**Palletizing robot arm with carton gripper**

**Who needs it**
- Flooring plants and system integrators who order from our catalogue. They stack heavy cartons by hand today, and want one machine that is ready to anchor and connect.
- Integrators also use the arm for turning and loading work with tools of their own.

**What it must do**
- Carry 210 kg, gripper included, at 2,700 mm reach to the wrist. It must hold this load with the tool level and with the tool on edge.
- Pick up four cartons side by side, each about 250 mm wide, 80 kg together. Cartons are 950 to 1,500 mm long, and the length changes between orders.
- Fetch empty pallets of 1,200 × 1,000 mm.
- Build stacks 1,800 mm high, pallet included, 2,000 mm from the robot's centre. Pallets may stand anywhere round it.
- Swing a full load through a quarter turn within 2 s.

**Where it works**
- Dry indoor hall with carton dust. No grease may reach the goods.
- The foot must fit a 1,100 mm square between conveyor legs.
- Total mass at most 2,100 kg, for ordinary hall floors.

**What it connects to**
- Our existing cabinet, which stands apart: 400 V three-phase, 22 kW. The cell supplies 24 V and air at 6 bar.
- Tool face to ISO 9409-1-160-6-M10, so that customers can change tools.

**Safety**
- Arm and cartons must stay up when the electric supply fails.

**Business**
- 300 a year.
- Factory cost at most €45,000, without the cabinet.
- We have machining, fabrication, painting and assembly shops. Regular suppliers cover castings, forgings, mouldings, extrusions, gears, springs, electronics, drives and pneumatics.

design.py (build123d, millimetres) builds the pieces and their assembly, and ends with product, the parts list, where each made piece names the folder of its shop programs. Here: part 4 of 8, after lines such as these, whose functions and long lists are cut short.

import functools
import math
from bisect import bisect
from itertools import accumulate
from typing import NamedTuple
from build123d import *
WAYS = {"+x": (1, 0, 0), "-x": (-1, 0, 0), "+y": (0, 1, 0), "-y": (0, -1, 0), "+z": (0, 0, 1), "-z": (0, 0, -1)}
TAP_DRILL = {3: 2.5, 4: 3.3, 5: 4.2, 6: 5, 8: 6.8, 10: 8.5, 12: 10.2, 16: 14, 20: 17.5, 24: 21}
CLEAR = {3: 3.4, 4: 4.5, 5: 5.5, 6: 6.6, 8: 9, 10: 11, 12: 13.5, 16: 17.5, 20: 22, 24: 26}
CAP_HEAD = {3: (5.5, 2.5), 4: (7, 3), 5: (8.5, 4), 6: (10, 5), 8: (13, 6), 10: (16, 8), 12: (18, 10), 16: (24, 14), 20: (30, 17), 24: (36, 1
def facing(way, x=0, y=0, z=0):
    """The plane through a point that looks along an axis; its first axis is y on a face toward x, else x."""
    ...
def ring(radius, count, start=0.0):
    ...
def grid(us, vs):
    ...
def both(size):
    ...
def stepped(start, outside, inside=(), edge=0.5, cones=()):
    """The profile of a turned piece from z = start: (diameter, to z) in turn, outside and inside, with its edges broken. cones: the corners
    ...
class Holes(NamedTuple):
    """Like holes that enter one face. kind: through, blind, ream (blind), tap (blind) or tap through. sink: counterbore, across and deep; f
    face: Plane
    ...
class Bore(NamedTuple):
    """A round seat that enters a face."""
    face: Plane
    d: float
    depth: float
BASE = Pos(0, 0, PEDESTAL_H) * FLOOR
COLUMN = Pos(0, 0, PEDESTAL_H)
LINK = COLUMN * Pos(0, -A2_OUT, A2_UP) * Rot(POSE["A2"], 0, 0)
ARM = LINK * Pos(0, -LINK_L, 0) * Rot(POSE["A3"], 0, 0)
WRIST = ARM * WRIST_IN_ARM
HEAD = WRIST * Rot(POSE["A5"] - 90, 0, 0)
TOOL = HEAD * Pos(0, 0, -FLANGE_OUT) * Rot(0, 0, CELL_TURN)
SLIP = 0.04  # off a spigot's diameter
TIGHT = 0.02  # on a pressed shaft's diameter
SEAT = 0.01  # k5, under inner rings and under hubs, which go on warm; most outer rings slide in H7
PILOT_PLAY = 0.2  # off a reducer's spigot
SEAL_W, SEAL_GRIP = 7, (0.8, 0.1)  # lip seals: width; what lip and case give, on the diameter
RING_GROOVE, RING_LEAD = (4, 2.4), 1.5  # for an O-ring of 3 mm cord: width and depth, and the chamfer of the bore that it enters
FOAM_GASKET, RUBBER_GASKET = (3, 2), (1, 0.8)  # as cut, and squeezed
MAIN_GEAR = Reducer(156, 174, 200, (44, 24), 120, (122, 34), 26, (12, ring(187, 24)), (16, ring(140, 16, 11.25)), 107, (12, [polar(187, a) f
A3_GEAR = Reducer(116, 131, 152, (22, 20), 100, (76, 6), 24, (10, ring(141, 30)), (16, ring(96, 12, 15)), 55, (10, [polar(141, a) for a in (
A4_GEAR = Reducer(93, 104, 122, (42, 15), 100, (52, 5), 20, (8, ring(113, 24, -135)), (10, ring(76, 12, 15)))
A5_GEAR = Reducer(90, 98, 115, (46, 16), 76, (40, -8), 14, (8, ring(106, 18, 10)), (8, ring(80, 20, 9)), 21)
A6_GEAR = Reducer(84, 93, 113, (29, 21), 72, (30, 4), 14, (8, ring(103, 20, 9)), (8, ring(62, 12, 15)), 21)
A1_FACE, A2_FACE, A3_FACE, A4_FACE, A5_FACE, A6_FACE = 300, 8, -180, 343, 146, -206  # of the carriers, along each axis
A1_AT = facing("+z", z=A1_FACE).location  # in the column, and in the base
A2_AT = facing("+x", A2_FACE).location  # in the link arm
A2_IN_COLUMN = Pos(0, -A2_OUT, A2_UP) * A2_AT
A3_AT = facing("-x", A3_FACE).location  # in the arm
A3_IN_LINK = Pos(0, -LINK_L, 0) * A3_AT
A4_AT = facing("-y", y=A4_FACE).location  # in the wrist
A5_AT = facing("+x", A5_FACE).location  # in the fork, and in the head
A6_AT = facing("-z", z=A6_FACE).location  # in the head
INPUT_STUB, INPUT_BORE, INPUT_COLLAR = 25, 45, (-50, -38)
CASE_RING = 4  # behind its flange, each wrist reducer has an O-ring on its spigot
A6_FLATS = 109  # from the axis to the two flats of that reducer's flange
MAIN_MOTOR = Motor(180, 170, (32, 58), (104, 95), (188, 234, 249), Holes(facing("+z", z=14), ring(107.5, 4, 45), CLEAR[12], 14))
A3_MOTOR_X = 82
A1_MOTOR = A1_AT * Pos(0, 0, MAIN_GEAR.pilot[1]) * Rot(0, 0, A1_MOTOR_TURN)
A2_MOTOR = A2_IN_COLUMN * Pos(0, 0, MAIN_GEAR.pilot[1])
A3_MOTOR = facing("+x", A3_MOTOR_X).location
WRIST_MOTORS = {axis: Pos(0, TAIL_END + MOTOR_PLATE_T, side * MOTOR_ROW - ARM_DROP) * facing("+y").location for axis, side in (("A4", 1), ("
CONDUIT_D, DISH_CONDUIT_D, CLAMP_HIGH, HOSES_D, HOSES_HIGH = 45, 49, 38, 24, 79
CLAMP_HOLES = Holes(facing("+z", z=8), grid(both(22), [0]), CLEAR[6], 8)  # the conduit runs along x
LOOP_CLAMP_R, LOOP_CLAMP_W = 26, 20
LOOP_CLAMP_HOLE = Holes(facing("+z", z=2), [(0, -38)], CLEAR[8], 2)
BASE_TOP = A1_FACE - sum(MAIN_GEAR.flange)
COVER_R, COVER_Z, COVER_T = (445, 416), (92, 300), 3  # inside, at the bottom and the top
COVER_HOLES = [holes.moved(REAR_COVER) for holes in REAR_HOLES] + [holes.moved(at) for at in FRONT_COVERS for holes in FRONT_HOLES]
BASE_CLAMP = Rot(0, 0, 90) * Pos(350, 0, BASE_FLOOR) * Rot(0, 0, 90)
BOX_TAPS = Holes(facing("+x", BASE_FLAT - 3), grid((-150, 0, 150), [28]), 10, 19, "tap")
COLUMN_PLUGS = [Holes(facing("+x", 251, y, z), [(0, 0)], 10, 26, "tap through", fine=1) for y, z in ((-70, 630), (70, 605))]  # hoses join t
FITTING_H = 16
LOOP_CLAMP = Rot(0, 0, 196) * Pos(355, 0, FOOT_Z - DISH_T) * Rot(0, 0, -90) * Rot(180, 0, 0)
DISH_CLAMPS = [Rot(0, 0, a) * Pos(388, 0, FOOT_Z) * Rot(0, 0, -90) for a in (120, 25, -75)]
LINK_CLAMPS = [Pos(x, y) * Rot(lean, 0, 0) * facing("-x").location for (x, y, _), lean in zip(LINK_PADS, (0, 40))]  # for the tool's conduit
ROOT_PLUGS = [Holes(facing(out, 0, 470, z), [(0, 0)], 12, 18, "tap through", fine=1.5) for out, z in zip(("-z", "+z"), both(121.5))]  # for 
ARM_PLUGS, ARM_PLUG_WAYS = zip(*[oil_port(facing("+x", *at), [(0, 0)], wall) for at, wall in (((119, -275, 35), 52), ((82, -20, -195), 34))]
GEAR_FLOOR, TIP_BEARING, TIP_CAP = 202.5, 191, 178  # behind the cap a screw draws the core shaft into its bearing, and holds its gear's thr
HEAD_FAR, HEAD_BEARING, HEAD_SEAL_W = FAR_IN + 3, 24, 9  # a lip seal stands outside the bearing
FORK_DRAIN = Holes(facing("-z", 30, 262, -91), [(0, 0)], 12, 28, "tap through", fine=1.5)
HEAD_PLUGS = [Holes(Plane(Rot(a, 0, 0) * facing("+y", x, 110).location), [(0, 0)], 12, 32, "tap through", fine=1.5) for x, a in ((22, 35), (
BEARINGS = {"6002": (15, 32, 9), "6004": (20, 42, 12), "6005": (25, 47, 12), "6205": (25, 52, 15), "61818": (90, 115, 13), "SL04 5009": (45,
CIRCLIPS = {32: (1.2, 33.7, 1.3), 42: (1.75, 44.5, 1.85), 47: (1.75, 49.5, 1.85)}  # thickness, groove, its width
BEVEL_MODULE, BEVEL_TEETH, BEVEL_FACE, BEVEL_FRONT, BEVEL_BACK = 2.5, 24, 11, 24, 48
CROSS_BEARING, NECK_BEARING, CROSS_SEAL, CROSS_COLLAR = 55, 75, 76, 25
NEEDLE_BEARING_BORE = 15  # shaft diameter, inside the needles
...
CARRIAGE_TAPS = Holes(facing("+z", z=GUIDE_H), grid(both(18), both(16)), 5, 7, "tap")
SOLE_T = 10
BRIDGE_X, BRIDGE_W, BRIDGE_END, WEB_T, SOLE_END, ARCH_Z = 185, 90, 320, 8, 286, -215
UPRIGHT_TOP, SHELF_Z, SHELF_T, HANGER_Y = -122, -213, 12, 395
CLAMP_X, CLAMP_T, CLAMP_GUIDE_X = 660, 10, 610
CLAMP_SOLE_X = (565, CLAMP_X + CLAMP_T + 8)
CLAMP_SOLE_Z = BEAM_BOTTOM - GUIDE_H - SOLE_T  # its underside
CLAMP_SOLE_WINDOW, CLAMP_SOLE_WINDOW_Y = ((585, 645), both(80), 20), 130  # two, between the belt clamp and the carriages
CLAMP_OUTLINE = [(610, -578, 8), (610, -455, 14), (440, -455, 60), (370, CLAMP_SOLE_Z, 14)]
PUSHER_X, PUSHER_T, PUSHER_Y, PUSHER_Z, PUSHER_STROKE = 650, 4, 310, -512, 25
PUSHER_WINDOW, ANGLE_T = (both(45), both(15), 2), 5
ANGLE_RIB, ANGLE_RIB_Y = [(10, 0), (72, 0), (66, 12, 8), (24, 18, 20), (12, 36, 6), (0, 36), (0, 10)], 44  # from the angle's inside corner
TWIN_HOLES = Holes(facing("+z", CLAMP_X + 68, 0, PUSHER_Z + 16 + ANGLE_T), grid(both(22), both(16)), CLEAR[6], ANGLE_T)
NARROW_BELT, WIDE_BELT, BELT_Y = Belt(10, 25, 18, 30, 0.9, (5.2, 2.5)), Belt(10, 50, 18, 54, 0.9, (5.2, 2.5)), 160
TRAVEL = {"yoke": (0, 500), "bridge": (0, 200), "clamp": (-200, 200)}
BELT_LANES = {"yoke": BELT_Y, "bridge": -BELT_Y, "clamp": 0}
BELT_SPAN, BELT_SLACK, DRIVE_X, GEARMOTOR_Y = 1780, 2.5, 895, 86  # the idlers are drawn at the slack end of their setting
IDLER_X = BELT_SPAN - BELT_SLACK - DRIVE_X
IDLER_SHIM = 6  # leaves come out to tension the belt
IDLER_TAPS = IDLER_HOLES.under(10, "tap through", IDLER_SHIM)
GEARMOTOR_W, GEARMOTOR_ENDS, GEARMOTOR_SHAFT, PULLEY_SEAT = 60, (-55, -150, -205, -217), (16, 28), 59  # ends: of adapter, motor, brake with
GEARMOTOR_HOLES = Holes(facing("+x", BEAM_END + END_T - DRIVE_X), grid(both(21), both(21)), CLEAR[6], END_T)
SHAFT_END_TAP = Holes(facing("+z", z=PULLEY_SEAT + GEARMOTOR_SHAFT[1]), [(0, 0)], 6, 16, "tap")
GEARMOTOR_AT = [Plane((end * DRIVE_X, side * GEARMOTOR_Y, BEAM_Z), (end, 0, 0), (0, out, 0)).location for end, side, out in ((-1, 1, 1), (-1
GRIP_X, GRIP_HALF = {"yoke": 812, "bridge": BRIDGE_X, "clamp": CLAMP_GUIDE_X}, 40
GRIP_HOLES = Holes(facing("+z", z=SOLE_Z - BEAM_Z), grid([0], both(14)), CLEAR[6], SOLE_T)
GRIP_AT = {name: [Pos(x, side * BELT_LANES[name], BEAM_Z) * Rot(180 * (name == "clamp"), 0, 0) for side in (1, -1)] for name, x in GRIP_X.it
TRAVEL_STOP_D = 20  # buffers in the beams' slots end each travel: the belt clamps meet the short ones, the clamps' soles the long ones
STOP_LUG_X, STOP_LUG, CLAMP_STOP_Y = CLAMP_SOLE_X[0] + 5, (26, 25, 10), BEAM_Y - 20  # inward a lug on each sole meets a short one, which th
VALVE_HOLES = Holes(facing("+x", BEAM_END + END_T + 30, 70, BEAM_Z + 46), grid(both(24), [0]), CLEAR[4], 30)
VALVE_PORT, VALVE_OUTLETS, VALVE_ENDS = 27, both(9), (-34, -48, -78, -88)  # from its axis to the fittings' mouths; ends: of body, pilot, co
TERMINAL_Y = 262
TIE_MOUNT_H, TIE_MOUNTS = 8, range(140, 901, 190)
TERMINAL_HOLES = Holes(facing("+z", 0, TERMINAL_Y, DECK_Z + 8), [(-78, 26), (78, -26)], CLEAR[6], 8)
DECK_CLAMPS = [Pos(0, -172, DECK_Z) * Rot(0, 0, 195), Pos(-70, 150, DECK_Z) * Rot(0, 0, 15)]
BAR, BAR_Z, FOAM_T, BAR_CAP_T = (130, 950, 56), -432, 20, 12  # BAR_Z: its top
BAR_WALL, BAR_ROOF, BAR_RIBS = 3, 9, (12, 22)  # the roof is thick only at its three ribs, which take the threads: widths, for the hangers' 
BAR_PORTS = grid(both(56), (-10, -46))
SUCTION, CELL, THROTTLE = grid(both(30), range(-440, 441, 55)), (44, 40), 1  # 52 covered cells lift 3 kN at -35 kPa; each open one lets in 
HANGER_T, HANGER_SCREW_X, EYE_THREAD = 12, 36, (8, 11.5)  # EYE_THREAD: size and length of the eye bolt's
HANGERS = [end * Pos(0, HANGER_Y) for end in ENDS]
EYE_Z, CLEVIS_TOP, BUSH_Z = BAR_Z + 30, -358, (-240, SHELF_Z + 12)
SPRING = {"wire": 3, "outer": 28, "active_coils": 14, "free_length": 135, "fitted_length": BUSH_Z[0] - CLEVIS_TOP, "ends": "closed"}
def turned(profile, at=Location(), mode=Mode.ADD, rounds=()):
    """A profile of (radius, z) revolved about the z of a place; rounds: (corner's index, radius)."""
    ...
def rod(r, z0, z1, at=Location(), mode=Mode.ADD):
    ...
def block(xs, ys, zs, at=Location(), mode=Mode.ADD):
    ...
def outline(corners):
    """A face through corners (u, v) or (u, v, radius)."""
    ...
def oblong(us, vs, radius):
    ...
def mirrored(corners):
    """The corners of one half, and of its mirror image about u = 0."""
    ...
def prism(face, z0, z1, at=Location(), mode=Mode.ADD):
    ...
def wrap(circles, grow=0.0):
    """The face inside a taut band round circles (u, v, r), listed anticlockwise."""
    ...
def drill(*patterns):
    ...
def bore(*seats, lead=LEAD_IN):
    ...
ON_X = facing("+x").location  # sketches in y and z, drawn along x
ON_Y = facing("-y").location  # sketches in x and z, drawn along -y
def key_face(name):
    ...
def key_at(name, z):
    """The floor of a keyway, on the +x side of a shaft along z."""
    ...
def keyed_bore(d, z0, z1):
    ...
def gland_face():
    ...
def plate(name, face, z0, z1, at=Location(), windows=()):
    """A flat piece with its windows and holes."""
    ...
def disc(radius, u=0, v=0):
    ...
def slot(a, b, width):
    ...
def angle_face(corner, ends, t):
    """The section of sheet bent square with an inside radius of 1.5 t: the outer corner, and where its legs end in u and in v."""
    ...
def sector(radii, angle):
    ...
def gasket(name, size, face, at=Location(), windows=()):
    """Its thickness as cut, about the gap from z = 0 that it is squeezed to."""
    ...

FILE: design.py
def make_clamp_sole():
    windows = [Pos(0, y) * oblong(*CLAMP_SOLE_WINDOW) for y in both(CLAMP_SOLE_WINDOW_Y)]
    return plate("Clamp sole", oblong(CLAMP_SOLE_X, both(290), 8), CLAMP_SOLE_Z, CLAMP_SOLE_Z + SOLE_T, windows=windows)


def make_stop_lug():
    width, height, thick = STOP_LUG
    return plate("Stop lug", outline(mirrored([(width / 2, 0), (width / 2, height, 5)])), 0, thick, ON_X)


def make_clamp_plate():
    windows = [slot((y, -545), (y, -485), 24) for y in (*both(548), *both(156))] + [Pos(y, PUSHER_Z) * oblong(*PUSHER_WINDOW) for y in both(PUSHER_Y)]
    return plate("Clamp plate", outline(mirrored(CLAMP_OUTLINE)), CLAMP_X, CLAMP_X + CLAMP_T, ON_X, windows)


def make_pusher():
    return plate("Pusher", angle_face((PUSHER_X, -586), (PUSHER_X - 48, -462), PUSHER_T), *both(612), ON_Y)


def make_cylinder_angle():
    x = CLAMP_X + CLAMP_T
    with BuildPart() as angle:
        add(plate("Cylinder angle", angle_face((x, PUSHER_Z + 16), (x + 104, PUSHER_Z + 66), ANGLE_T), *both(50), ON_Y))
        for u, v in TWIN_HOLES.spots:
            prism(slot((u - 8, v), (u + 8, v), CLEAR[6]), -ANGLE_T, 0, TWIN_HOLES.face.location, Mode.SUBTRACT)
    return angle.part


def make_angle_rib():
    return plate("Angle rib", outline(ANGLE_RIB), *both(ANGLE_T / 2), ON_Y)


def bar_section():
    """Corners of the vacuum bar's extrusion and of its chamber."""
    w, h = BAR[0] / 2, BAR[2]
    outside = [(w - 3, -h), (w, 3 - h), (w, -3), (w - 3, 0), (w - 9, 0), (w - 10, -1.5), (w - 12, -1.5), (w - 13, 0)]
    chamber = [(50, BAR_WALL - h), (51, -41), (w - BAR_WALL, -40), (w - BAR_WALL, -16), (51, -15), (50, -BAR_WALL)]
    for middle, wide in zip((HANGER_SCREW_X, 0), BAR_RIBS):
        rib = [(wide / 2 + 1, -BAR_WALL), (wide / 2, -BAR_ROOF)]
        chamber += [(middle + u, v) for u, v in mirrored(rib) if middle + u > 0]
    return mirrored(outside), mirrored(chamber)


def make_vacuum_bar():
    outside, chamber = bar_section()
    return plate("Vacuum bar", outline(outside), *both(BAR[1] / 2), ON_Y, [outline(chamber), *[disc(TAP_DRILL[5] / 2, *port) for port in BAR_PORTS]])


def bar_cap_face():
    return oblong(both(BAR[0] / 2), (-BAR[2], 0), 4)


def make_bar_cap():
    return plate("Bar cap", bar_cap_face(), 0, BAR_CAP_T)


def make_bar_gasket():
    return gasket("Bar gasket", FOAM_GASKET, bar_cap_face())


def make_foam_pad():
    return plate("Foam pad", oblong(both(BAR[0] / 2 - 2), both(BAR[1] / 2 + BAR_CAP_T), 6), 0, FOAM_T, windows=[Pos(spot) * oblong(both(CELL[0] / 2), both(CELL[1] / 2), 12) for spot in SUCTION])


def make_hanger_plate():
    return plate("Hanger plate", oblong(both(50), (-85, 46), 8), 0, HANGER_T)


def make_hanger_spring():
    # the coils' envelope
    return plate("Hanger spring", disc(SPRING["outer"] / 2), 0, SPRING["fitted_length"], windows=[disc(SPRING["outer"] / 2 - SPRING["wire"])])


# ---- Bought parts, to their catalogue sizes

def hexagon(flats):
    return outline(ring(flats / math.sqrt(3), 6))


@functools.cache
def make_cap_screw(d, length):
    head, key = CAP_HEAD[d]
    with BuildPart() as screw:
        rod(head / 2, 0, d)
        rod(d / 2, -length, 0)
        prism(hexagon(key), d / 2, d, mode=Mode.SUBTRACT)
    return screw.part


def make_hex_bolt(d, length, flats, high):
    with BuildPart() as bolt:
        prism(hexagon(flats), 0, high)
        rod(d / 2, -length, 0)
    return bolt.part


def make_set_screw(d, length):
    with BuildPart() as screw:
        rod(d / 2, -length, 0)
        prism(hexagon(d / 2), -0.4 * d, 0, mode=Mode.SUBTRACT)
    return screw.part


def make_nut(d, flats, high):
    return plate("Nut", hexagon(flats), 0, high, windows=[disc(d / 2)])


def make_lock_nut(d, flats, high):
    with BuildPart() as nut:
        add(make_nut(d, flats, high))
        turned(stepped(high, [(0.9 * flats, high * 4 / 3)], [(d, high * 4 / 3)]))
    return nut.part


@functools.cache
def make_ring(bore_d, outside, wide):
    return plate("Ring", disc(outside / 2), 0, wide, windows=[disc(bore_d / 2)] if bore_d else [])


def make_lip_seal(shaft, seat, wide=SEAL_W):
    return make_ring(shaft - SEAL_GRIP[0], seat + SEAL_GRIP[1], wide)


def make_sleeve_seal():
    """Its open side, with the garter spring, faces the grease."""
    r, h, w = SLEEVE_COLLAR / 2, (47 - SLEEVE_COLLAR) / 2, SEAL_W
    case = [(0.93, 0), (1, 0.1), (1, 0.9), (0.93, 1), (0.76, 1), (0.72, 0.95), (0.72, 0.28)]
    lip = [(0.3, 0.28), (0.25, 0.42), (0.3, 0.56), (0.3, 0.76), (0.36, 0.8), (0.36, 0.88), (0.3, 0.95), (0.23, 0.95), (0, 0.72), (0.205, 0.28), (0.22, 0)]
    with BuildPart() as seal:
        with BuildSketch(Plane.XZ):
            with BuildLine():
                Polyline(*[(r + a * h, b * w) for a, b in case], *[(r + a * w, b * w) for a, b in lip], close=True)
            make_face()
            with Locations((r + 0.34 * w, 0.66 * w)):
                Circle(0.07 * w)
        revolve(axis=Axis.Z)
    return seal.part


def make_hardened_dowel(d, length, lead):
    upright = (Align.CENTER, Align.CENTER, Align.MIN)
    with BuildPart() as pin:
        with Locations((0, 0, lead)):
            Cylinder(d / 2, length - lead, align=upright)
        fillet(pin.edges().sort_by(Axis.Z)[-1], 0.08 * d)
        Cone(d / 2 - lead * math.tan(math.radians(15)), d / 2, lead, align=upright)
    return pin.part


def make_pinion_shaft_circlip():
    inner, back, lug, gap, hole = PINION_GROOVE[0] / 2, 2.6, 4, 3.6, 2  # DIN 471
    across = (gap + lug) / 2
    with BuildPart() as circlip:
        with BuildSketch() as flat:
            with Locations((0, 0.2 * back)):
                Circle(inner + 0.8 * back)
            with Locations(*grid(both(across), [-0.6 * inner])):
                Rectangle(lug, inner + lug, align=(Align.CENTER, Align.MAX))
            Circle(inner + lug, mode=Mode.INTERSECT)
            Circle(inner, mode=Mode.SUBTRACT)
            Rectangle(gap, inner + 2 * lug, align=(Align.CENTER, Align.MAX), mode=Mode.SUBTRACT)
            fillet(flat.vertices(), 0.15 * back)
            with Locations(*grid(both(across), [-math.sqrt((inner + lug - hole) ** 2 - across ** 2)])):
                Circle(hole / 2, mode=Mode.SUBTRACT)
        extrude(amount=1.2)
    return circlip.part


def make_diamond_pin(d, length, head, play):
    r = d / 2
    with BuildPart() as pin:
        rod(r - play / 2, 0, head)
        prism(outline(mirrored([(1, -0.75 * r), (r, -3 * d / 32), (r, 3 * d / 32), (1, 0.75 * r)])), 0, length, mode=Mode.INTERSECT)
        rod(r + SEAT / 2, head, length)
    return pin.part


def make_o_ring(bore_d, cord):
    with BuildPart() as seal:
        Torus((bore_d + cord) / 2, cord / 2)
    return seal.part


def make_bearing_ring(size, outer):
    # rolling elements, cage and seals are one with the outer ring, and run in the inner ring's raceway
    d, outside, wide = BEARINGS[size]
    gap = 0.05 * outer
    land, track = d + 0.32 * (outside - d) + 10 * gap, d + 0.22 * (outside - d) + 2 * gap
    raceway = [(land, 0.35 * wide + gap), (track, 0.65 * wide - gap), (land, wide)]
    with BuildPart() as race:
        turned(stepped(0, [(outside, wide)], raceway, 0.3) if outer else stepped(0, raceway, [(d, wide)], 0.3))
        for z in SNAP_RINGS * (outer and size.startswith("SL04")):
            prism(disc(outside).cut(disc(outside / 2 - 1)).face(), z - 0.15, z + 1.65, mode=Mode.SUBTRACT)
    return race.part


def make_needle_bearing_cup():
    with BuildPart() as cup:
        Cylinder(NEEDLE_BEARING_OD / 2, NEEDLE_BEARING_L)
        fillet(cup.edges().filter_by(GeomType.CIRCLE), 0.8 * NEEDLE_BEARING_WALL)  # drawn and rolled over
        Cylinder(NEEDLE_BEARING_OD / 2 - NEEDLE_BEARING_WALL, NEEDLE_BEARING_L - 2 * NEEDLE_BEARING_WALL, mode=Mode.SUBTRACT)
        Cylinder(NEEDLE_BEARING_BORE / 2 + 0.2 * NEEDLE_BEARING_NEEDLE, NEEDLE_BEARING_L, mode=Mode.SUBTRACT)  # the lips keep the cage in
    return Pos(0, 0, NEEDLE_BEARING_L / 2) * cup.part


def make_needle_bearing_needles():
    middle, room = (NEEDLE_BEARING_BORE + NEEDLE_BEARING_NEEDLE) / 2, NEEDLE_BEARING_L - 2 * NEEDLE_BEARING_WALL
    with BuildPart() as needles:
        Cylinder(middle + 0.25 * NEEDLE_BEARING_NEEDLE, room - 0.2)  # the cage
        Cylinder(middle - 0.2 * NEEDLE_BEARING_NEEDLE, room, mode=Mode.SUBTRACT)
        with PolarLocations(middle, NEEDLE_BEARING_N):
            Cylinder(NEEDLE_BEARING_NEEDLE / 2 - 0.01, room - 0.4 * NEEDLE_BEARING_NEEDLE - 0.6)
    return Pos(0, 0, NEEDLE_BEARING_L / 2) * needles.part


def make_circlip(d):
    thick, groove, _ = CIRCLIPS[d]
    return plate("Circlip", disc(groove / 2), 0, thick, windows=[disc(d / 2 - 2), slot((0, 0), (d, 0), 8)])


def make_snap_ring(groove, outside, thick):
    return plate("Snap ring", disc(outside / 2), 0, thick, windows=[disc(groove / 2), slot((0, 0), (outside, 0), 5)])


def make_key(name):
    return plate(name, key_face(name), 0, KEY_SECTIONS[KEYS[name][0]][1])


def make_bevel_gear(d):
    pitch, m = BEVEL_MODULE * BEVEL_TEETH / 2, BEVEL_MODULE
    slope, inner = math.sqrt(0.5), 1 - BEVEL_FACE / (pitch * math.sqrt(2))
    flank = [(2.45, -1.4 * m), (2.25, -0.6 * m), (1.86, 0), (1.38, 0.5 * m), (0.75, m)]  # half thickness, height over the pitch cone
    heel = [Vector(pitch + h * slope, w, pitch - h * slope) for w, h in mirrored(flank)]
    tooth = Solid.make_loft([Wire.make_polygon([p * f for p in heel]) for f in (inner, 0.98)], ruled=True)  # the heel is faced back
    r, z = pitch - 1.25 * m * slope, pitch + 1.25 * m * slope
    with BuildPart() as gear:
        turned([(0, BEVEL_FRONT), (r * BEVEL_FRONT / z, BEVEL_FRONT), (r * 0.99, z * 0.99), (18.5, 41), (d / 2 + 5.5, 41), (d / 2 + 5.5, BEVEL_BACK - 2), (d / 2 + 3.5, BEVEL_BACK), (0, BEVEL_BACK)])
        with PolarLocations(0, BEVEL_TEETH):
            add(tooth)
        keyed_bore(d, 0, BEVEL_BACK)
    return gear.part


def toothed_rim(belt, z=0, flanged=True):
    wide, deep = belt.groove
    rod(belt.r, z, z + belt.rim)
    for k in range(belt.teeth):
        block((belt.r - deep, belt.r + 1), both(wide / 2), (z, z + belt.rim), Rot(0, 0, 360 * k / belt.teeth), Mode.SUBTRACT)
    for level in (z, z + belt.rim - 1) * flanged:
        rod(belt.r + 3, level, level + 1)


def make_pulley(name):
    """A belt is hooked over its driven pulley's flanges, and slides on to its driving pulley, which has none; the A6 belt's 2 mm back passes the 3.2 mm between those two."""
    axis, d, z0, z1, flanged = PULLEYS[name]
    with BuildPart() as pulley:
        toothed_rim(BELTS[axis], PULLEY_AT[axis], flanged)
        rod(16, z0, z1)
        keyed_bore(d, z0, z1)
    return pulley.part


def make_roller_hub(axis):
    wide = ROLLER_HOLES[axis].depth
    with BuildPart() as hub:
        turned(stepped(0, [(34, 8), (40, wide - 5), (34, wide)]))
        prism(hexagon(8), wide - 8, wide, Pos(-ROLLER_THROW, 0), Mode.SUBTRACT)  # for the key that sets it
        drill(ROLLER_HOLES[axis])
    return hub.part


def make_roller(axis):
    wide = ROLLER_HOLES[axis].depth
    with BuildPart() as roller:
        turned(stepped(3.5, [(2 * ROLLER_R, wide - 0.8)], [(34.1, 7.95), (40 + SLIP, wide - 4.95), (34.1, wide - 0.8)]))
    return roller.part


def make_belt(belt, apart):
    # its back alone, without the teeth
    return plate("Belt", slot((0, 0), (apart, 0), 2 * belt.r + 4.1), (belt.rim - belt.width) / 2, (belt.rim + belt.width) / 2, windows=[slot((0, 0), (apart, 0), 2 * belt.r + 0.1)])


def make_joint_yoke():
    with BuildPart() as yoke:
        prism(outline([(-8, -20), (8, -20), (8, 8, 7), (-8, 8, 7)]), -18, 18, ON_X)
        block(both(11), both(10), (-20, 10), mode=Mode.SUBTRACT)
        rod(18, -JOINT_HALF, -13)
        rod(18, -JOINT_HALF, 10, mode=Mode.INTERSECT)
        rod(4, -20, 20, ON_X, Mode.SUBTRACT)
        keyed_bore(20, -JOINT_HALF, JOINT_BORE - JOINT_HALF)
        bore(Bore(facing("-z", z=-JOINT_HALF), 20, 5), lead=2.5)
        drill(HUB_TAPS["Universal joint yoke"])
    return yoke.part


def make_joint_cross():
    with BuildPart() as cross:
        Box(14, 14, 14)
        for at in (ON_X, ON_Y):
            turned(stepped(-17, [(8 - SLIP, -10.95), (11, 10.95), (8 - SLIP, 17)], edge=0.3), at)
    return cross.part


def motor_face(motor, inset=0):
    half = motor.square / 2 - inset
    return outline(mirrored([(0.8 * half, -half), (half, -0.8 * half), (half, 0.8 * half), (0.8 * half, half)]))


def sockets(motor):
    """The mouths of a motor's power and resolver sockets; z is the way out."""
    out = motor.square / 2 + 20
    if motor is MAIN_MOTOR:
        return [facing("+x", 25, -out, z).location for z in (120, 162)]
    return [facing("-z", out, y, 112).location for y in both(20)]


def make_stator(motor):
    half, end = motor.square / 2, motor.ends[0]
    with BuildPart() as stator:
        prism(motor_face(motor), 0, end)
        for z in (end * 0.55, end - 14):  # seams of the laminations and the end shield
            prism(motor_face(motor, -5).cut(motor_face(motor, 1.2)), z, z + 1.5, mode=Mode.SUBTRACT)
        for angle in range(0, 360, 90):  # flutes for the screws
            prism(oblong((motor.holes.spots[0][0] - half / 5, 2 * half), (motor.holes.spots[0][0] - half / 5, 2 * half), half / 6), motor.holes.depth, end, Rot(0, 0, angle), Mode.SUBTRACT)
        rod((motor.spigot - SLIP) / 2, -4, 0)
        for mouth in sockets(motor):
            rod(13, -38, 0, mouth)
            foot = mouth * Pos(0, 0, -26)
            towards = Vector(0, 1, 0) if motor is MAIN_MOTOR else Vector(-1, 0, 0)
            rod(11, 0, 24, Plane(foot.position, z_dir=towards).location)
        turned(stepped(-4, [(motor.shaft[0] + 3.05, 30), (motor.rotor[0] + 2, 34 + motor.rotor[1]), (motor.shaft[0] + 3.05, end)], edge=20), mode=Mode.SUBTRACT)
        drill(motor.holes)
    return stator.part


def make_rotor(motor):
    d, length = motor.shaft
    wide, high, deep, _ = KEY_SECTIONS[d]
    with BuildPart() as rotor:
        turned(stepped(-length, [(d, -4), (d + 3, 32), (motor.rotor[0], 32 + motor.rotor[1]), (d + 3, motor.ends[0] + 12), (motor.rotor[0], motor.ends[0] + 20), (14, motor.ends[2] - 5)]))
        block((0, d / 2 + high - deep), both(wide / 2), (3 - length, -14))
    return rotor.part


def make_brake(motor):
    z0, z1 = motor.ends[:2]
    half = motor.square * 0.42
    with BuildPart() as brake:
        prism(outline(mirrored([(0.55 * half, -half), (half, -0.55 * half), (half, 0.55 * half), (0.55 * half, half)])), z0, z1)
        chamfer(brake.faces().sort_by(Axis.Z)[-1].edges(), 4)
        turned(stepped(z0, [(motor.rotor[0] + 4, z0 + 20.3), (16, z1)], edge=30), mode=Mode.SUBTRACT)
        for u, v in ring(half * 0.85, 4, 45):
            rod(4, z1 - 1, z1 + 3, Pos(u, v))
    return brake.part


def make_resolver(motor):
    z0, z1 = motor.ends[1:]
    with BuildPart() as resolver:
        turned(stepped(z0, [(70, z0 + 4), (42, z1)], [(15, z1 - 3), (0, z1)], 1.5))
    return resolver.part


def races(gear):
    """The tops of a reducer's lip seal and of its two main bearings."""
    return -6, -15, 28 - gear.length


def make_reducer_case(gear, floor_hole):
    """floor_hole: radius of the opening in the end cover."""
    near, far, seat = -gear.flange[0], -sum(gear.flange), 2 * gear.case_r - PILOT_PLAY
    with BuildPart() as case:
        turned(stepped(-gear.length, [(seat - 3, far - 12), (seat, far), (2 * gear.flange_r, near), (2 * gear.case_r, -3)], [(2 * floor_hole, 7 - gear.length), (2 * gear.carrier_r + 1, -3)]))
        for top in races(gear)[1:]:
            rod(gear.carrier_r + 3, top - 14 - SLIP, top + SLIP, mode=Mode.SUBTRACT)
        if gear.pins:
            drill(gear.pin_holes(gear.case_holes.face, gear.flange[1], "ream through"))
        if gear in (A4_GEAR, A5_GEAR, A6_GEAR):
            prism(disc(gear.flange_r).cut(disc(gear.case_r - RING_GROOVE[1])).face(), *both(RING_GROOVE[0] / 2), Pos(0, 0, far - CASE_RING), Mode.SUBTRACT)
        if gear is A6_GEAR:
            block(both(gear.flange_r + 1), both(A6_FLATS), (-gear.length, 0), mode=Mode.INTERSECT)
            drill(Holes(A6_PROBE.offset(-15), [(0, 0)], 4.5, 15))
        drill(gear.case_holes)
    return case.part


def o_ring_r(gear):
    """The A4 carrier's screws go right through it, so its ring lies outside them."""
    return gear.carrier_r - 6.5 if gear is A4_GEAR else gear.pilot[0] + 4


def case_ring_d(gear):
    return 2 * gear.case_r - 5


def make_reducer_carrier(gear):
    r, (pilot, high) = gear.carrier_r, gear.pilot
    with BuildPart() as carrier:
        rod(r, 9 - gear.length, 0)
        for top, wide in zip(races(gear), (7, 14, 14)):
            turned([(r - 4, top), (r, top), (r, top - wide), (r - 4, top - wide)], mode=Mode.SUBTRACT)
        rod(pilot - PILOT_PLAY / 2 * (high > 0), 0, high, mode=Mode.ADD if high > 0 else Mode.SUBTRACT)
        rod(gear.input_r + 0.02, -gear.length, 40 if gear in (MAIN_GEAR, A4_GEAR) else -18, mode=Mode.SUBTRACT)
        turned([(o_ring_r(gear) + side * 2, z) for side, z in ((-1, 0), (1, 0), (1, -2.4), (-1, -2.4))], mode=Mode.SUBTRACT)
        if gear is MAIN_GEAR:
            rod(MAIN_MOTOR.spigot / 2, high - 6, high, mode=Mode.SUBTRACT)
        if gear is A4_GEAR:
            turned(stepped(-19, [(41, A4_FACE - TUBE_BEARINGS[0] - 12), (47, 1), (72, high)], edge=30), mode=Mode.SUBTRACT)
            rod(CIRCLIPS[47][1] / 2, 0, CIRCLIPS[47][2], Pos(0, 0, A4_FACE - TUBE_BEARINGS[0]), Mode.SUBTRACT)
        rod(gear.input_r + 5.5, INPUT_COLLAR[0] - 0.05, INPUT_COLLAR[1] + 0.05, mode=Mode.SUBTRACT)
        drill(*carrier_holes(gear))
    return carrier.part


def carrier_holes(gear):
    if gear is A4_GEAR:
        return [Holes(facing("-z", z=9 - gear.length), gear.carrier_screws[1], CLEAR[10], gear.length - 9, sink=(17, 11))]
    return [gear.carrier_taps, *gear.ports] + [Holes(A6_PROBE.offset(-GAUGE_OFF), [(0, 0)], 4, 0.5, "blind")] * (gear is A6_GEAR) + [MAIN_MOTOR.holes.under(24).moved(Pos(0, 0, gear.pilot[1]))] * (gear is MAIN_GEAR)

def make_input_gear(gear):
    with BuildPart() as hub:
        rod(gear.input_r + 5, *INPUT_COLLAR)
        if gear is MAIN_GEAR:
            rod(gear.input_r, 8 - gear.length, gear.pilot[1] - 8)
            keyed_bore(MAIN_MOTOR.shaft[0], gear.pilot[1] - MAIN_MOTOR.shaft[1], 40)
        elif gear is A3_GEAR:
            flange = A3_FACE - A3_MOTOR_X
            rod(gear.input_r, flange + 8, -20)
            keyed_bore(MAIN_MOTOR.shaft[0], flange, flange + MAIN_MOTOR.shaft[1])
        elif gear is A4_GEAR:
            seat = A4_FACE - SPUR_AT["A4"]  # the wheel slides on by hand, H7/g6; its key drives, and a circlip holds it to the shoulder
            turned(stepped(seat - SPUR_W - 4.5, [(2 * gear.input_r - SLIP, seat - SPUR_W - 1.85), (37.5, seat - SPUR_W), (2 * gear.input_r - TIGHT, seat), (48, 8 - gear.length), (2 * gear.input_r, -20)], [(30, -20)]))
            rod(15, *INPUT_COLLAR, mode=Mode.SUBTRACT)
            block((17, gear.input_r + 2), both(KEY_SECTIONS[40][0] / 2), (seat - SPUR_W + 2, seat - 2))
        else:
            rod(gear.input_r, -gear.length - INPUT_STUB, -20)
            keyed_bore(15, -gear.length - INPUT_STUB, INPUT_BORE - gear.length - INPUT_STUB)
    return hub.part


def make_buffer(size, holes):
    radii, angle, thick = size
    with BuildPart() as buffer:
        prism(sector(radii, angle), 0, thick)
        fillet(buffer.edges().filter_by(Axis.Z), 5)
        drill(holes)
    return buffer.part


def make_gauge_cartridge():
    with BuildPart() as gauge:
        turned(stepped(-PROBE_L, [(4, -10), (8, 0), (16, 10), (22, 22)], edge=1.5))
        prism(hexagon(17), 0, 6)
    return gauge.part


def make_accumulator():
    with BuildPart() as vessel:
        turned([(0, -16), (10, -16), (10, 0), (15, 0), (15, 22), (52, 34), (52, 158), (14, 170), (14, 182), (0, 182)], rounds=[(5, 42), (6, 42)])
        prism(hexagon(36), 0, 16)
        turned([(0, -16), (4, -16), (4, 28), (44.5, 41), (44.5, 151), (0, 163)], mode=Mode.SUBTRACT, rounds=[(3, 35), (4, 35)])
    return vessel.part


def make_pressure_gauge():
    with BuildPart() as gauge:
        add(make_hex_bolt(12, 12, 17, 12))
        rod(25, -12, 12, Pos(0, 0, 35) * ON_X)
    return gauge.part


def make_filling_valve():
    with BuildPart() as valve:
        add(make_hex_bolt(12, 12, 17, 8))
        turned(stepped(8, [(14, 12), (20, 34)], edge=1))
    return valve.part


def make_rod_bellows():
    # rubber, drawn closed up; its cuff travels with the rod's eye
    folds = [(r, 14 + 6 * k) for k, r in enumerate([22, 27] * 7 + [22])]
    with BuildPart() as bellows:
        prism(gland_face(), 0, 4)
        turned([(0, 0), (22, 0), *folds, (0, folds[-1][1])])
        rod(18.2, 0, 100, mode=Mode.SUBTRACT)
        drill(Holes(facing("+z", z=4), TIE_HOLES.spots, CLEAR[12], 4))
    return bellows.part


@functools.cache
def make_conduit_clamp(bore_d, hoses=0):
    with BuildPart() as clamp:
        prism(oblong(both(30), both(13), 5), 0, 8)
        prism(wrap([(0, CLAMP_HIGH, 31), (-9, 5, 4), (9, 5, 4)]), -12, 12, ON_X)
        if hoses:
            prism(disc(hoses / 2 + 4, 0, HOSES_HIGH), -6, 6, ON_X)
            prism(disc(hoses / 2, 0, HOSES_HIGH), -12, 12, ON_X, Mode.SUBTRACT)
        prism(disc(bore_d / 2, 0, CLAMP_HIGH), -12, 12, ON_X, Mode.SUBTRACT)
        drill(CLAMP_HOLES)
    return clamp.part


def make_conduit_guide(eyes):
    """Two rounded eyes, through which conduit and hoses slide."""
    with BuildPart() as guide:
        prism(oblong(both(30), both(13), 5), 0, 8)
        for d, y, z in eyes:
            rod(d / 2 + 5.5, -6, 6, Pos(0, y, z) * ON_X)
        for d, y, z in eyes:
            turned([(0, -6), (d / 2 + 3, -6), (d / 2, -3), (d / 2, 3), (d / 2 + 3, 6), (0, 6)], Pos(0, y, z) * ON_X, Mode.SUBTRACT, rounds=[(2, 5), (3, 5)])
        drill(CLAMP_HOLES)
    return guide.part


def make_loop_clamp():
    with BuildPart() as clamp:
        prism(oblong(both(LOOP_CLAMP_W / 2), (-48, 0), 4), 0, LOOP_CLAMP_HOLE.depth)
        prism(disc(LOOP_CLAMP_R, 0, LOOP_CLAMP_R), *both(LOOP_CLAMP_W / 2), ON_X)
        prism(disc(CONDUIT_D / 2, 0, LOOP_CLAMP_R), *both(LOOP_CLAMP_W), ON_X, Mode.SUBTRACT)
        drill(LOOP_CLAMP_HOLE)
    return clamp.part


def make_bulkhead(hole, bore_d, wall):
    """A split gland that grips a bundle and locks in a wall's hole."""
    with BuildPart() as gland:
        turned(stepped(-4, [(hole + 10, 0), (hole, wall), (hole + 14, wall + 18)], [(bore_d, wall + 18)], 1))
    return gland.part


def make_screen_gland(bore_d):
    """Split, with a conductive insert that grips each cable's bared screen all round."""
    # one bore for the insert's six
    wall = BRACKET_T + BOX_WALL
    with BuildPart() as gland:
        turned(stepped(-GLAND_NUT[2] - 2, [(BOX_INLET_D, wall), (56, wall + 18)], edge=1))
        prism(hexagon(GLAND_NUT[1]), wall, wall + 8)
        rod(bore_d / 2, -wall, wall + 18, mode=Mode.SUBTRACT)
    return gland.part


def make_grommet():
    hole = COVER_PORTS[0].d
    with BuildPart() as grommet:
        turned(stepped(-3, [(hole + 8, 0), (hole, COVER_T), (hole + 8, COVER_T + 3)], [(hole - 6, COVER_T + 3)], 1))
    return grommet.part


def make_motor_socket():
    with BuildPart() as socket:
        prism(oblong(both(70), both(22), 4), BOX_LID_T, BOX_LID_T + 4)
        prism(oblong(both(55), both(17), 4), -14, 32)
        for x in both(36):
            prism(disc(2, x, 24), -17.6, 17.6, ON_Y)  # the hood's levers catch on these
        prism(oblong(both(52), both(14), 2), 14, 32, mode=Mode.SUBTRACT)
        drill(MOTOR_SOCKET_HOLES)
    return socket.part


def make_motor_plug():
    """The hood, with its two locking levers and its cable gland."""
    with BuildPart() as plug:
        prism(oblong(both(59), both(21.5), 6), 16, HOOD_L)
        chamfer(plug.faces().sort_by(Axis.Z)[-1].edges(), 4)
        for x in both(36):
            prism(slot((x, 22), (x, 46), 10), -25, 25, ON_Y)
        prism(oblong(both(55.05), both(17.05), 4), 16, 32, mode=Mode.SUBTRACT)
        for x in both(36):
            prism(disc(2.1, x, 24), -18, 18, ON_Y, Mode.SUBTRACT)
        prism(hexagon(HOOD_GLAND[0] - 12), 0, 6, HOOD_ENTRY)
        turned(stepped(6, [HOOD_GLAND], edge=3), HOOD_ENTRY)
    return plug.part


def make_data_socket():
    with BuildPart() as socket:
        prism(oblong(both(19), both(19), 4), BOX_LID_T, BOX_LID_T + 4)
        rod(11.5, -10, 26)
        rod(9, 12, 26, mode=Mode.SUBTRACT)
        rod(7, 12, 24)
        drill(DATA_SOCKET_HOLES)
    return socket.part


def make_hose_fitting():
    with BuildPart() as fitting:
        add(make_hex_bolt(10, 7, 14, FITTING_H))
        rod(2.5, -7, FITTING_H, mode=Mode.SUBTRACT)
    return fitting.part


def make_standoff():
    with BuildPart() as standoff:
        add(make_hex_bolt(3, 6, 5.5, STANDOFF_L))
        rod(1.5, STANDOFF_L - 7, STANDOFF_L, mode=Mode.SUBTRACT)
    return standoff.part


RAIL_SECTION = mirrored([(10, 0), (10, 6), (7.3, 9), (7.3, 11), (10, 14), (10, 17.5)])


def make_rail(length):
    with BuildPart() as rail:
        prism(outline(RAIL_SECTION), *both(length / 2), ON_X)
        drill(RAIL_HOLES[length])
    return rail.part


def make_carriage():
    way = mirrored([(10.05, 0), (10.05, 6.05), (7.35, 9.05), (7.35, 10.95), (10.05, 13.95), (10.05, 17.55)])
    with BuildPart() as carriage:
        block(both(25.25), both(22), (4.6, GUIDE_H))
        block(both(38.75), both(21.5), (4.6, GUIDE_H - 1))
        prism(outline(way), -40, 40, ON_X, Mode.SUBTRACT)
        drill(CARRIAGE_TAPS)
    return carriage.part


def nut_taps(spots, size):
    return Holes(facing("+z", z=1.2), spots, size, 7.6, "tap through")


def make_slot_nut(length, taps):
    with BuildPart() as nut:
        prism(outline(mirrored([(4.35, -6.4), (6.75, -4), (6.75, 0), (3.9, 0), (3.9, 1.2)])), *both(length / 2), ON_X)
        drill(taps)
    return nut.part


def make_tie_mount():
    with BuildPart() as mount:
        prism(outline(mirrored([(3.2, -8), (4.7, -SLOT_LIP), (4, -SLOT_LIP), (4, 0), (6, 0), (6, TIE_MOUNT_H)])), -10, 10, ON_X)
        block(both(10), both(2.6), (-8, -0.5), mode=Mode.SUBTRACT)
        block(both(4), both(6), (1.5, TIE_MOUNT_H - 2), mode=Mode.SUBTRACT)
    return mount.part


def make_travel_stop(hole):
    with BuildPart() as stop:
        turned(stepped(0, [(TRAVEL_STOP_D, hole.depth)]))
        drill(hole)
    return stop.part


def make_gearmotor():
    half, (adapter, motor, cap, socket) = GEARMOTOR_W / 2, GEARMOTOR_ENDS
    with BuildPart() as case:
        prism(oblong(both(half), both(half), 4), -half, BEAM_END - DRIVE_X, ON_X)
        turned(stepped(0, [(GEARMOTOR_W - 2, PULLEY_SEAT - 5), (40, PULLEY_SEAT - 2)], edge=1))
        turned(stepped(socket, [(14, cap), (GEARMOTOR_W - 4, adapter), (GEARMOTOR_W - 10, -half)]), ON_X)
        for ends in ((adapter - 4, adapter + 8), (cap, motor)):
            prism(oblong(both(half), both(half), 8), *ends, ON_X)
        turned(stepped(0, [(40.05, 40.05), (25.05, PULLEY_SEAT)], edge=30), mode=Mode.SUBTRACT)
        drill(GEARMOTOR_HOLES.under(15))
    return case.part


def make_gearmotor_shaft():
    d, length = GEARMOTOR_SHAFT
    wide, high, deep, _ = KEY_SECTIONS[d]
    with BuildPart() as shaft:
        turned(stepped(0.05, [(40, 40), (25, PULLEY_SEAT), (d - TIGHT, PULLEY_SEAT + length)]))
        block((0, d / 2 + high - deep), both(wide / 2), (PULLEY_SEAT + 2, PULLEY_SEAT + length - 1))
        drill(SHAFT_END_TAP)
    return shaft.part


def make_drive_pulley(belt):
    with BuildPart() as pulley:
        toothed_rim(belt)
        keyed_bore(GEARMOTOR_SHAFT[0], 0, NARROW_BELT.rim)
        rod(15, NARROW_BELT.rim, belt.rim + 1, mode=Mode.SUBTRACT)
    return pulley.part


TWIN_AXES = [Pos(0, y, PUSHER_Z) * ON_X for y in both(28)]
TWIN_TAPS = Holes(facing("-x", PUSHER_X, 0, PUSHER_Z), grid(both(12), [0]), 6, 9, "tap through")


def make_twin_body():
    x = CLAMP_X + CLAMP_T + 1
    with BuildPart() as twin:
        prism(oblong(both(46), (PUSHER_Z - 16, PUSHER_Z + 16), 2), x, x + 100, ON_X)
        for axis in TWIN_AXES:
            turned(stepped(x, [(12.05, x + 40), (25.05, x + 52 + PUSHER_STROKE)], edge=40), axis, Mode.SUBTRACT)
            rod(11, x + 96, x + 100, axis, Mode.SUBTRACT)
        prism(disc(13, 0, PUSHER_Z).cut(disc(11.5, 0, PUSHER_Z)).face(), x + 98, x + 100, ON_X, Mode.SUBTRACT)
        drill(TWIN_HOLES.under(9))
    return twin.part


def make_twin_rods():
    x = CLAMP_X + CLAMP_T + 41 + PUSHER_STROKE
    with BuildPart() as rods:
        prism(oblong(both(44), (PUSHER_Z - 14, PUSHER_Z + 14), 2), PUSHER_X, PUSHER_X + 9, ON_X)
        for axis in TWIN_AXES:
            turned(stepped(PUSHER_X + 4, [(12, x), (25, x + 12)]), axis)
        drill(TWIN_TAPS)
    return rods.part


def idler_axis(belt):
    return Pos(IDLER_X, belt.rim / 2, BEAM_Z) * ON_Y


def belt_seat(belt):
    return idler_axis(belt) * Pos(BELT_SLACK / 2, 0, belt.rim) * Rot(0, 180, 0)


def make_idler_fork(belt):
    with BuildPart() as fork:
        block((IDLER_X - 9, BEAM_END - IDLER_SHIM), both(belt.rim / 2 + 6), (BEAM_Z - 22, BEAM_Z + 22))
        block((IDLER_X - 9, BEAM_END - IDLER_SHIM - IDLER_TAPS.depth), both(belt.rim / 2 + 0.2), (BEAM_Z - 22, BEAM_Z + 22), mode=Mode.SUBTRACT)
        rod(6 - SLIP / 2, -3, belt.rim + 3, idler_axis(belt))
        drill(IDLER_TAPS)
    return fork.part


def make_idler_wheel(belt):
    with BuildPart() as idler:
        toothed_rim(belt)
        rod(6, 0, belt.rim, mode=Mode.SUBTRACT)
    return idler.part


def make_belt_grip(belt, side):
    """Clamps the strand next to a carrier's sole (1), or the other one (-1), on eight teeth."""
    top, strand, half = GRIP_HOLES.face.origin.Z - SOLE_T, side * (belt.r + 1.05), max(28, belt.width / 2 + 8)
    with BuildPart() as grip:
        block(both(GRIP_HALF), both(half), (min(strand - 6, -TRAVEL_STOP_D / 2), top))
        block(both(GRIP_HALF), both(belt.width / 2 + 0.5), (strand - 1.02, strand + 1.02), mode=Mode.SUBTRACT)
        block(both(GRIP_HALF), both(half - 5), (strand + 6, top - 15) if side < 0 else (-top, strand - 6), mode=Mode.SUBTRACT)
        for end in both(1):
            block((end * 12, end * GRIP_HALF), both(half), (top - 15, top), mode=Mode.SUBTRACT)
        drill(GRIP_HOLES.under(11))
    return grip.part


def make_valve_terminal():
    with BuildPart() as terminal:
        block(both(86), (TERMINAL_Y - 46, TERMINAL_Y + 46), (DECK_Z, DECK_Z + 8))
        block(both(68), (TERMINAL_Y - 46, TERMINAL_Y + 46), (DECK_Z, DECK_Z + 44))
        for x in range(-55, 56, 22):
            block((x - 10, x + 10), (TERMINAL_Y - 42, TERMINAL_Y + 42), (DECK_Z, DECK_Z + 66))
        drill(TERMINAL_HOLES)
    return terminal.part


def make_pusher_valve():
    """Spool housing, end cap and pilot; two outlets above, and the inlet between two silencers below."""
    body_end, pilot_end = VALVE_ENDS[:2]
    with BuildPart() as valve:
        prism(oblong(both(13), (-30, 0), 2), body_end, -body_end, ON_X)
        prism(oblong(both(11), (-27, -3), 3), pilot_end, 9 - body_end, ON_X)
        rod(3, -3, 0, Pos((body_end + pilot_end) / 2, 0))  # manual override
        for out, x in (*[("+y", x) for x in VALVE_OUTLETS], ("-y", 0)):
            port = facing(out, x, 0, -15).location
            prism(hexagon(14), 13, 19, port)
            turned(stepped(19, [(13, VALVE_PORT - 3), (10, VALVE_PORT - 1.5), (13, VALVE_PORT)]), port)
        for x in both(18):
            turned([(0, 13), (6, 13), (6, 18), (3.5, 30), (0, 30)], facing("-y", x, 0, -15).location)
        drill(VALVE_HOLES._replace(face=Plane.XY))
    return valve.part


def make_valve_coil():
    pilot_end, coil_end, socket = VALVE_ENDS[1:]
    with BuildPart() as coil:
        prism(oblong(both(14), (-27, -3), 4), coil_end, pilot_end, ON_X)
        turned(stepped(socket, [(8, coil_end - 5), (16, coil_end)]), Pos(0, 0, -15) * ON_X)
    return coil.part


def make_vacuum_elbow():
    with BuildPart() as elbow:
        rod(8, -BAR_ROOF, 0)
        prism(hexagon(22), 0, 8)
        rod(10, 8, 34)
        rod(10, 0, 26, facing("+y", z=23).location)
        rod(4.5, -BAR_ROOF, 28, mode=Mode.SUBTRACT)
        rod(4, 0, 26, facing("+y", z=23).location, Mode.SUBTRACT)
    return elbow.part


def make_plunger_bush():
    with BuildPart() as bush:
        turned(stepped(BUSH_Z[0], [(40, SHELF_Z - SHELF_T), (30, BUSH_Z[1])], [(20.06, BUSH_Z[1])]))
    return bush.part


def make_plunger_rod():
    with BuildPart() as plunger:
        rod(10, CLEVIS_TOP, BUSH_Z[1] + 28)
        prism(oblong(both(18), both(16), 4), EYE_Z - 14, CLEVIS_TOP)
        block(both(7.1), both(20), (EYE_Z - 14, EYE_Z + 26), mode=Mode.SUBTRACT)
        rod(6.05, -20, 20, Pos(0, 0, EYE_Z) * ON_X, Mode.SUBTRACT)
    return plunger.part


def make_eye_bolt():
    with BuildPart() as eye:
        turned(stepped(-EYE_THREAD[1], [(EYE_THREAD[0], 0), (20, 3), (12, 8)]))
        centre = Pos(0, 0, EYE_Z - BAR_Z - HANGER_T) * ON_X
        rod(13, -7, 7, centre)
        rod(6.05, -7, 7, centre, Mode.SUBTRACT)
    return eye.part


# ---- Parts list: each copy with its body and its place

BODIES, PLACES, SCREWS, KEYED = {}, {}, {}, {}


def put(name, bodies, piece, *places):
    """Copies of a piece, shared out evenly among the bodies that carry them."""
    bodies = [bodies] if isinstance(bodies, str) else bodies
    for k, place in enumerate(places):
        copy = f"{name}-{len(each(name)) + 1}"
        PLACES[copy] = place
        BODIES.setdefault(bodies[k * len(bodies) // len(places)], []).append(copy)
    return [place * piece for place in places]


def screws(name, bodies, d, length, places):
    SCREWS[name] = (d, length)
    return put(name, bodies, make_cap_screw(d, length), *places)


def each(name, *numbers):
    return [f"{name}-{k}" for k in numbers] or [copy for copy in PLACES if copy.rpartition("-")[0] == name]


def share(name, part, parts=2):
    """The copies that belong to one of several like units."""
    copies = each(name)
    return copies[part * len(copies) // parts:(part + 1) * len(copies) // parts]


def point(place, x=0, y=0, z=0):
    return [round(v, 4) for v in (place * Pos(x, y, z)).position]


def way(place, axis="+z", length=1):
    return [round(v * length, 7) for v in (place * Pos(WAYS.get(axis, axis))).position - place.position]


def raised(places, z):
    return [place * Pos(0, 0, z) for place in places]


def without(places, numbers):
    return [place for k, place in enumerate(places) if k not in numbers]


def body_of(copy):
    return next(body for body, copies in BODIES.items() if copy in copies)


def keys(name):
    """A key in each keyway that is cut for it."""
    seats = [(copy, k, z) for shaft, ways in KEYWAYS.items() for copy in each(shaft) for k, (key, z) in enumerate(ways, 1) if key == name]
    KEYED.update({(copy, k): f"{name}-{n}" for n, (copy, k, _) in enumerate(seats, 1)})
    return put(name, [body_of(copy) for copy, _, _ in seats], make_key(name), *[PLACES[copy] * key_at(name, z) for copy, _, z in seats])


A1, A2, A3, A4, A5, A6 = COLUMN * A1_AT, COLUMN * A2_IN_COLUMN, LINK * A3_IN_LINK, WRIST * A4_AT, WRIST * A5_AT, TOOL * A6_IN_TOOL  # the carriers
A1_CASE, A2_CASE, A3_CASE, A5_CASE, A6_CASE = BASE * A1_AT, LINK * A2_AT, ARM * A3_AT, HEAD * A5_AT, HEAD * A6_AT
MAIN_MOTORS = [COLUMN * A1_MOTOR, COLUMN * A2_MOTOR, ARM * A3_MOTOR]
TAIL_MOTORS = [ARM * at for at in WRIST_MOTORS.values()]
MOTOR_BODIES = ["column", "column", "arm"]
PINIONS, CARDANS = [WRIST * at for at in PINION_AT.values()], [WRIST * at for at in CARDAN_AT.values()]
ON_A4, ON_A5, ON_A6 = WRIST * ALONG_A4, WRIST * ALONG_A5, HEAD * ALONG_A6 * HALF_TOOTH
SLEEVE = HEAD * ALONG_A5
BELT_COVER = WRIST * Pos(-RUBBER_GASKET[1], 0, 0)
ROLLERS = {f"{axis} roller": WRIST * at for axis, at in ROLLER_AT.items()}
A5_CROSS, A6_CROSS = WRIST * CROSS["A5"] * HALF_TOOTH, WRIST * CROSS["A6"] * HALF_TOOTH
SEATED = {  # bearings: place, the body of the inner ring, of the outer ring
    "6002": [(ON_A4 * Pos(0, 0, TIP_BEARING), "A6 rotor", "fork")],
    "6004": [*[(at * Pos(0, 0, PINION_BEARINGS[1]), f"{axis} pinion", "arm") for axis, at in zip(SIDES, PINIONS)],
             *[(at * Pos(0, 0, z), f"{axis} cross shaft", "fork") for axis, at in zip(CROSS, (A6_CROSS, A5_CROSS)) for z in (CROSS_BEARING, COVER_BEARING)],
             *[(ON_A6 * Pos(0, 0, z), "A6 input", "head") for z in (CROSS_BEARING, NECK_BEARING)], (ON_A5 * Pos(0, 0, COVER_BEARING), "A5 input", "fork")],
    "6005": [*[(ON_A5 * Pos(0, 0, z), "A6 sleeve", "fork") for z in SLEEVE_BEARINGS], *[(ON_A4 * Pos(0, 0, z), "A5 tube", home) for z, home in zip(TUBE_BEARINGS, ("fork", "arm"))],
             (ON_A4 * Pos(0, 0, PINION_BEARINGS[1]), "A6 rotor", "arm")],
    "6205": [(at * Pos(0, 0, PINION_BEARINGS[0]), f"{axis} pinion", "arm") for axis, at in zip(SIDES, PINIONS)],
    "61818": [(ON_A5 * Pos(0, 0, HEAD_BEARING), "fork", "head")],
    "SL04 5009": [(PIVOT_AT * Pos(0, 0, PIN_COLLAR), "column", "balance cylinder"), (PIN_AT * Pos(0, 0, PIN_COLLAR), "link arm", "balance rod")],
}
STOP_AT = BASE * Pos(0, 0, BASE_TOP) * ENDS[1]

BOXES = [BASE * at for at in BOX_AT.values()]
NAMED_BOXES = list(zip(BOX_SIZES, BOXES))
BOX_LIDS = [at * Pos(0, 0, BOX_SIZES[name][2] + FOAM_GASKET[1]) for name, at in NAMED_BOXES]
MOTOR_SOCKET, DATA_SOCKET = BOXES[0] * MOTOR_SOCKET_AT, BOX_LIDS[1] * DATA_SOCKET_AT
EARTH_STUDS = [at * Pos(EARTH_TAPS[name].face.offset(-BOX_WALL).origin) for name, at in NAMED_BOXES]
BONDING_STUDS = [*BASE_STUDS.over(BRACKET_T).heads(BASE), *PEDESTAL_STUD.heads(BASE * Pos(0, 0, -TOP_LEVEL)), *LINK_STUD.heads(LINK)]
BONDED, LUGS = ["base"] * 3 + ["link arm"], raised(BONDING_STUDS, SERRATED[8][2] + STUD_NUT[2])
BITING = {"Socket screw": (4, MOTOR_SOCKET_HOLES.heads(MOTOR_SOCKET) + DATA_SOCKET_HOLES.heads(DATA_SOCKET)),  # screws on serrated washers
          "Box lid screw": (6, [at for holes, lid in zip(BOX_LID_HOLES.values(), BOX_LIDS) for at in holes.heads(lid)]),
          "Earth stud": (6, [EARTH_TAPS[name].over(BRACKET_T).heads(at)[0] for name, at in NAMED_BOXES]), "Cable cover screw": (6, [at for holes in COVER_HOLES for at in holes.heads(BASE)]),
          "Box bracket screw": (10, BOX_TAPS.over(BRACKET_T).heads(BASE))}
BOX_GLANDS = [at * Pos(BOX_INLETS[name].face.offset(BRACKET_T).origin) for name, at in NAMED_BOXES]
SERVICE_GLAND = BASE * facing("+x", BRACKET_X, *SERVICE_AT).location
OIL_PLUGS = [(at, on) for ports, link, on in ((COLUMN_PLUGS, COLUMN, "column"), (ARM_PLUGS, ARM, "arm"), (MAIN_GEAR.ports[:1], A2, "column"), (A3_GEAR.ports[:1], A3, "link arm"),
                                              (A5_GEAR.ports[:1], A5, "fork"), (A6_GEAR.ports[:1], A6, "gripper")) for port in ports for at in port.heads(link)]
ROOM_PLUGS = [(link * port.face.offset(-sunk).location, on) for ports, link, sunk, on in ((ROOT_PLUGS, WRIST, 1, "arm"), ([FORK_DRAIN], WRIST, 4, "fork"), (HEAD_PLUGS, HEAD, 8, "head")) for port in ports]
HOSE_FITTINGS = MAIN_GEAR.ports[0].heads(A1) + [COLUMN * plug.face.offset(-plug.depth).location * Rot(180, 0, 0) for plug in COLUMN_PLUGS]
LOOP_CLAMPS = [BASE * BASE_CLAMP, COLUMN * LOOP_CLAMP]
HARNESS_CLAMPS = [(LINK * LINK_CLAMPS[1], "link arm"), *[(ARM * at, "arm") for at in ARM_CLAMPS]]
HOSE_CLAMPS = [*[(COLUMN * at, "column") for at in DISH_CLAMPS], (LINK * LINK_CLAMPS[0], "link arm"), *[(TOOL * at, "gripper") for at in DECK_CLAMPS]]
HOSE_GUIDES = [ARM * TAIL_GUIDE, ARM * TOP_CLAMP, WRIST * WRIST_CLAMP]
HALVES = [TOOL * end for end in ENDS]
YOKES, CLAMPS, PUSHERS, BARS, SPREADERS = ([f"{end} {what}" for end in ("near", "far")] for what in ("yoke", "clamp", "pusher", "bar", "bridge"))
BELT_DRIVES, IDLERS = ([f"{name} {what}" for name in TRAVEL] for what in ("drive", "idler"))
BRIDGES = [TOOL * Pos(x, 0) for x in both(-BRIDGE_X)]
BRIDGE_ENDS = [at * end for at in BRIDGES for end in ENDS]
BAR_AT = [at * Pos(0, 0, BAR_Z) for at in BRIDGES]
PLUNGERS = [at * hanger for at in BRIDGES for hanger in HANGERS]
TWINS = [at * Pos(0, y) for at in HALVES for y in both(PUSHER_Y)]
SYNCS = [TOOL * Pos(0, y) * ENDS[name == "clamp"] for name, y in BELT_LANES.items()]  # each belt, with its idler toward +x
GEARMOTORS = [TOOL * at for at in GEARMOTOR_AT]
GEARMOTOR_COPIES = [[f"{name}-{k}", f"{name} shaft-{k}"] for name, k in (("Gearmotor", 1), ("Bridge gearmotor", 1), ("Gearmotor", 2))]
TOOTH_PHASE = 90 / NARROW_BELT.teeth  # as drawn, each pulley stands a quarter of a tooth off level
DRIVE_SHAFTS = [at * Rot(0, 0, side * TOOTH_PHASE) for at, side in zip(GEARMOTORS, (-1, 1, 1))]
GRIPS = [[half * places[k] for places in GRIP_AT.values()] for k, half in enumerate(HALVES)]
SHORT_STOPS = [TOOL * facing(out, side * (GRIP_X[name] + way_out * (end + beyond)), y, BEAM_Z).location
               for name, way_out, out, y in (("yoke", -1, "-y", BEAM_Y - BEAM[0] / 2), ("bridge", 1, "+y", BEAM[0] / 2 - BEAM_Y))
               for side in (1, -1) for end, beyond in zip(TRAVEL[name], both(GRIP_HALF + TRAVEL_STOP_D / 2))]
SHORT_STOPS += [half * facing("-z", STOP_LUG_X + TRAVEL["clamp"][0] - TRAVEL_STOP_D / 2, CLAMP_STOP_Y, BEAM_BOTTOM).location for half in HALVES]
LONG_STOPS = [TOOL * facing("-z", side * (CLAMP_SOLE_X[1] + TRAVEL["clamp"][1] + TRAVEL_STOP_D / 2), CLAMP_STOP_Y, BEAM_BOTTOM).location for side in (1, -1)]
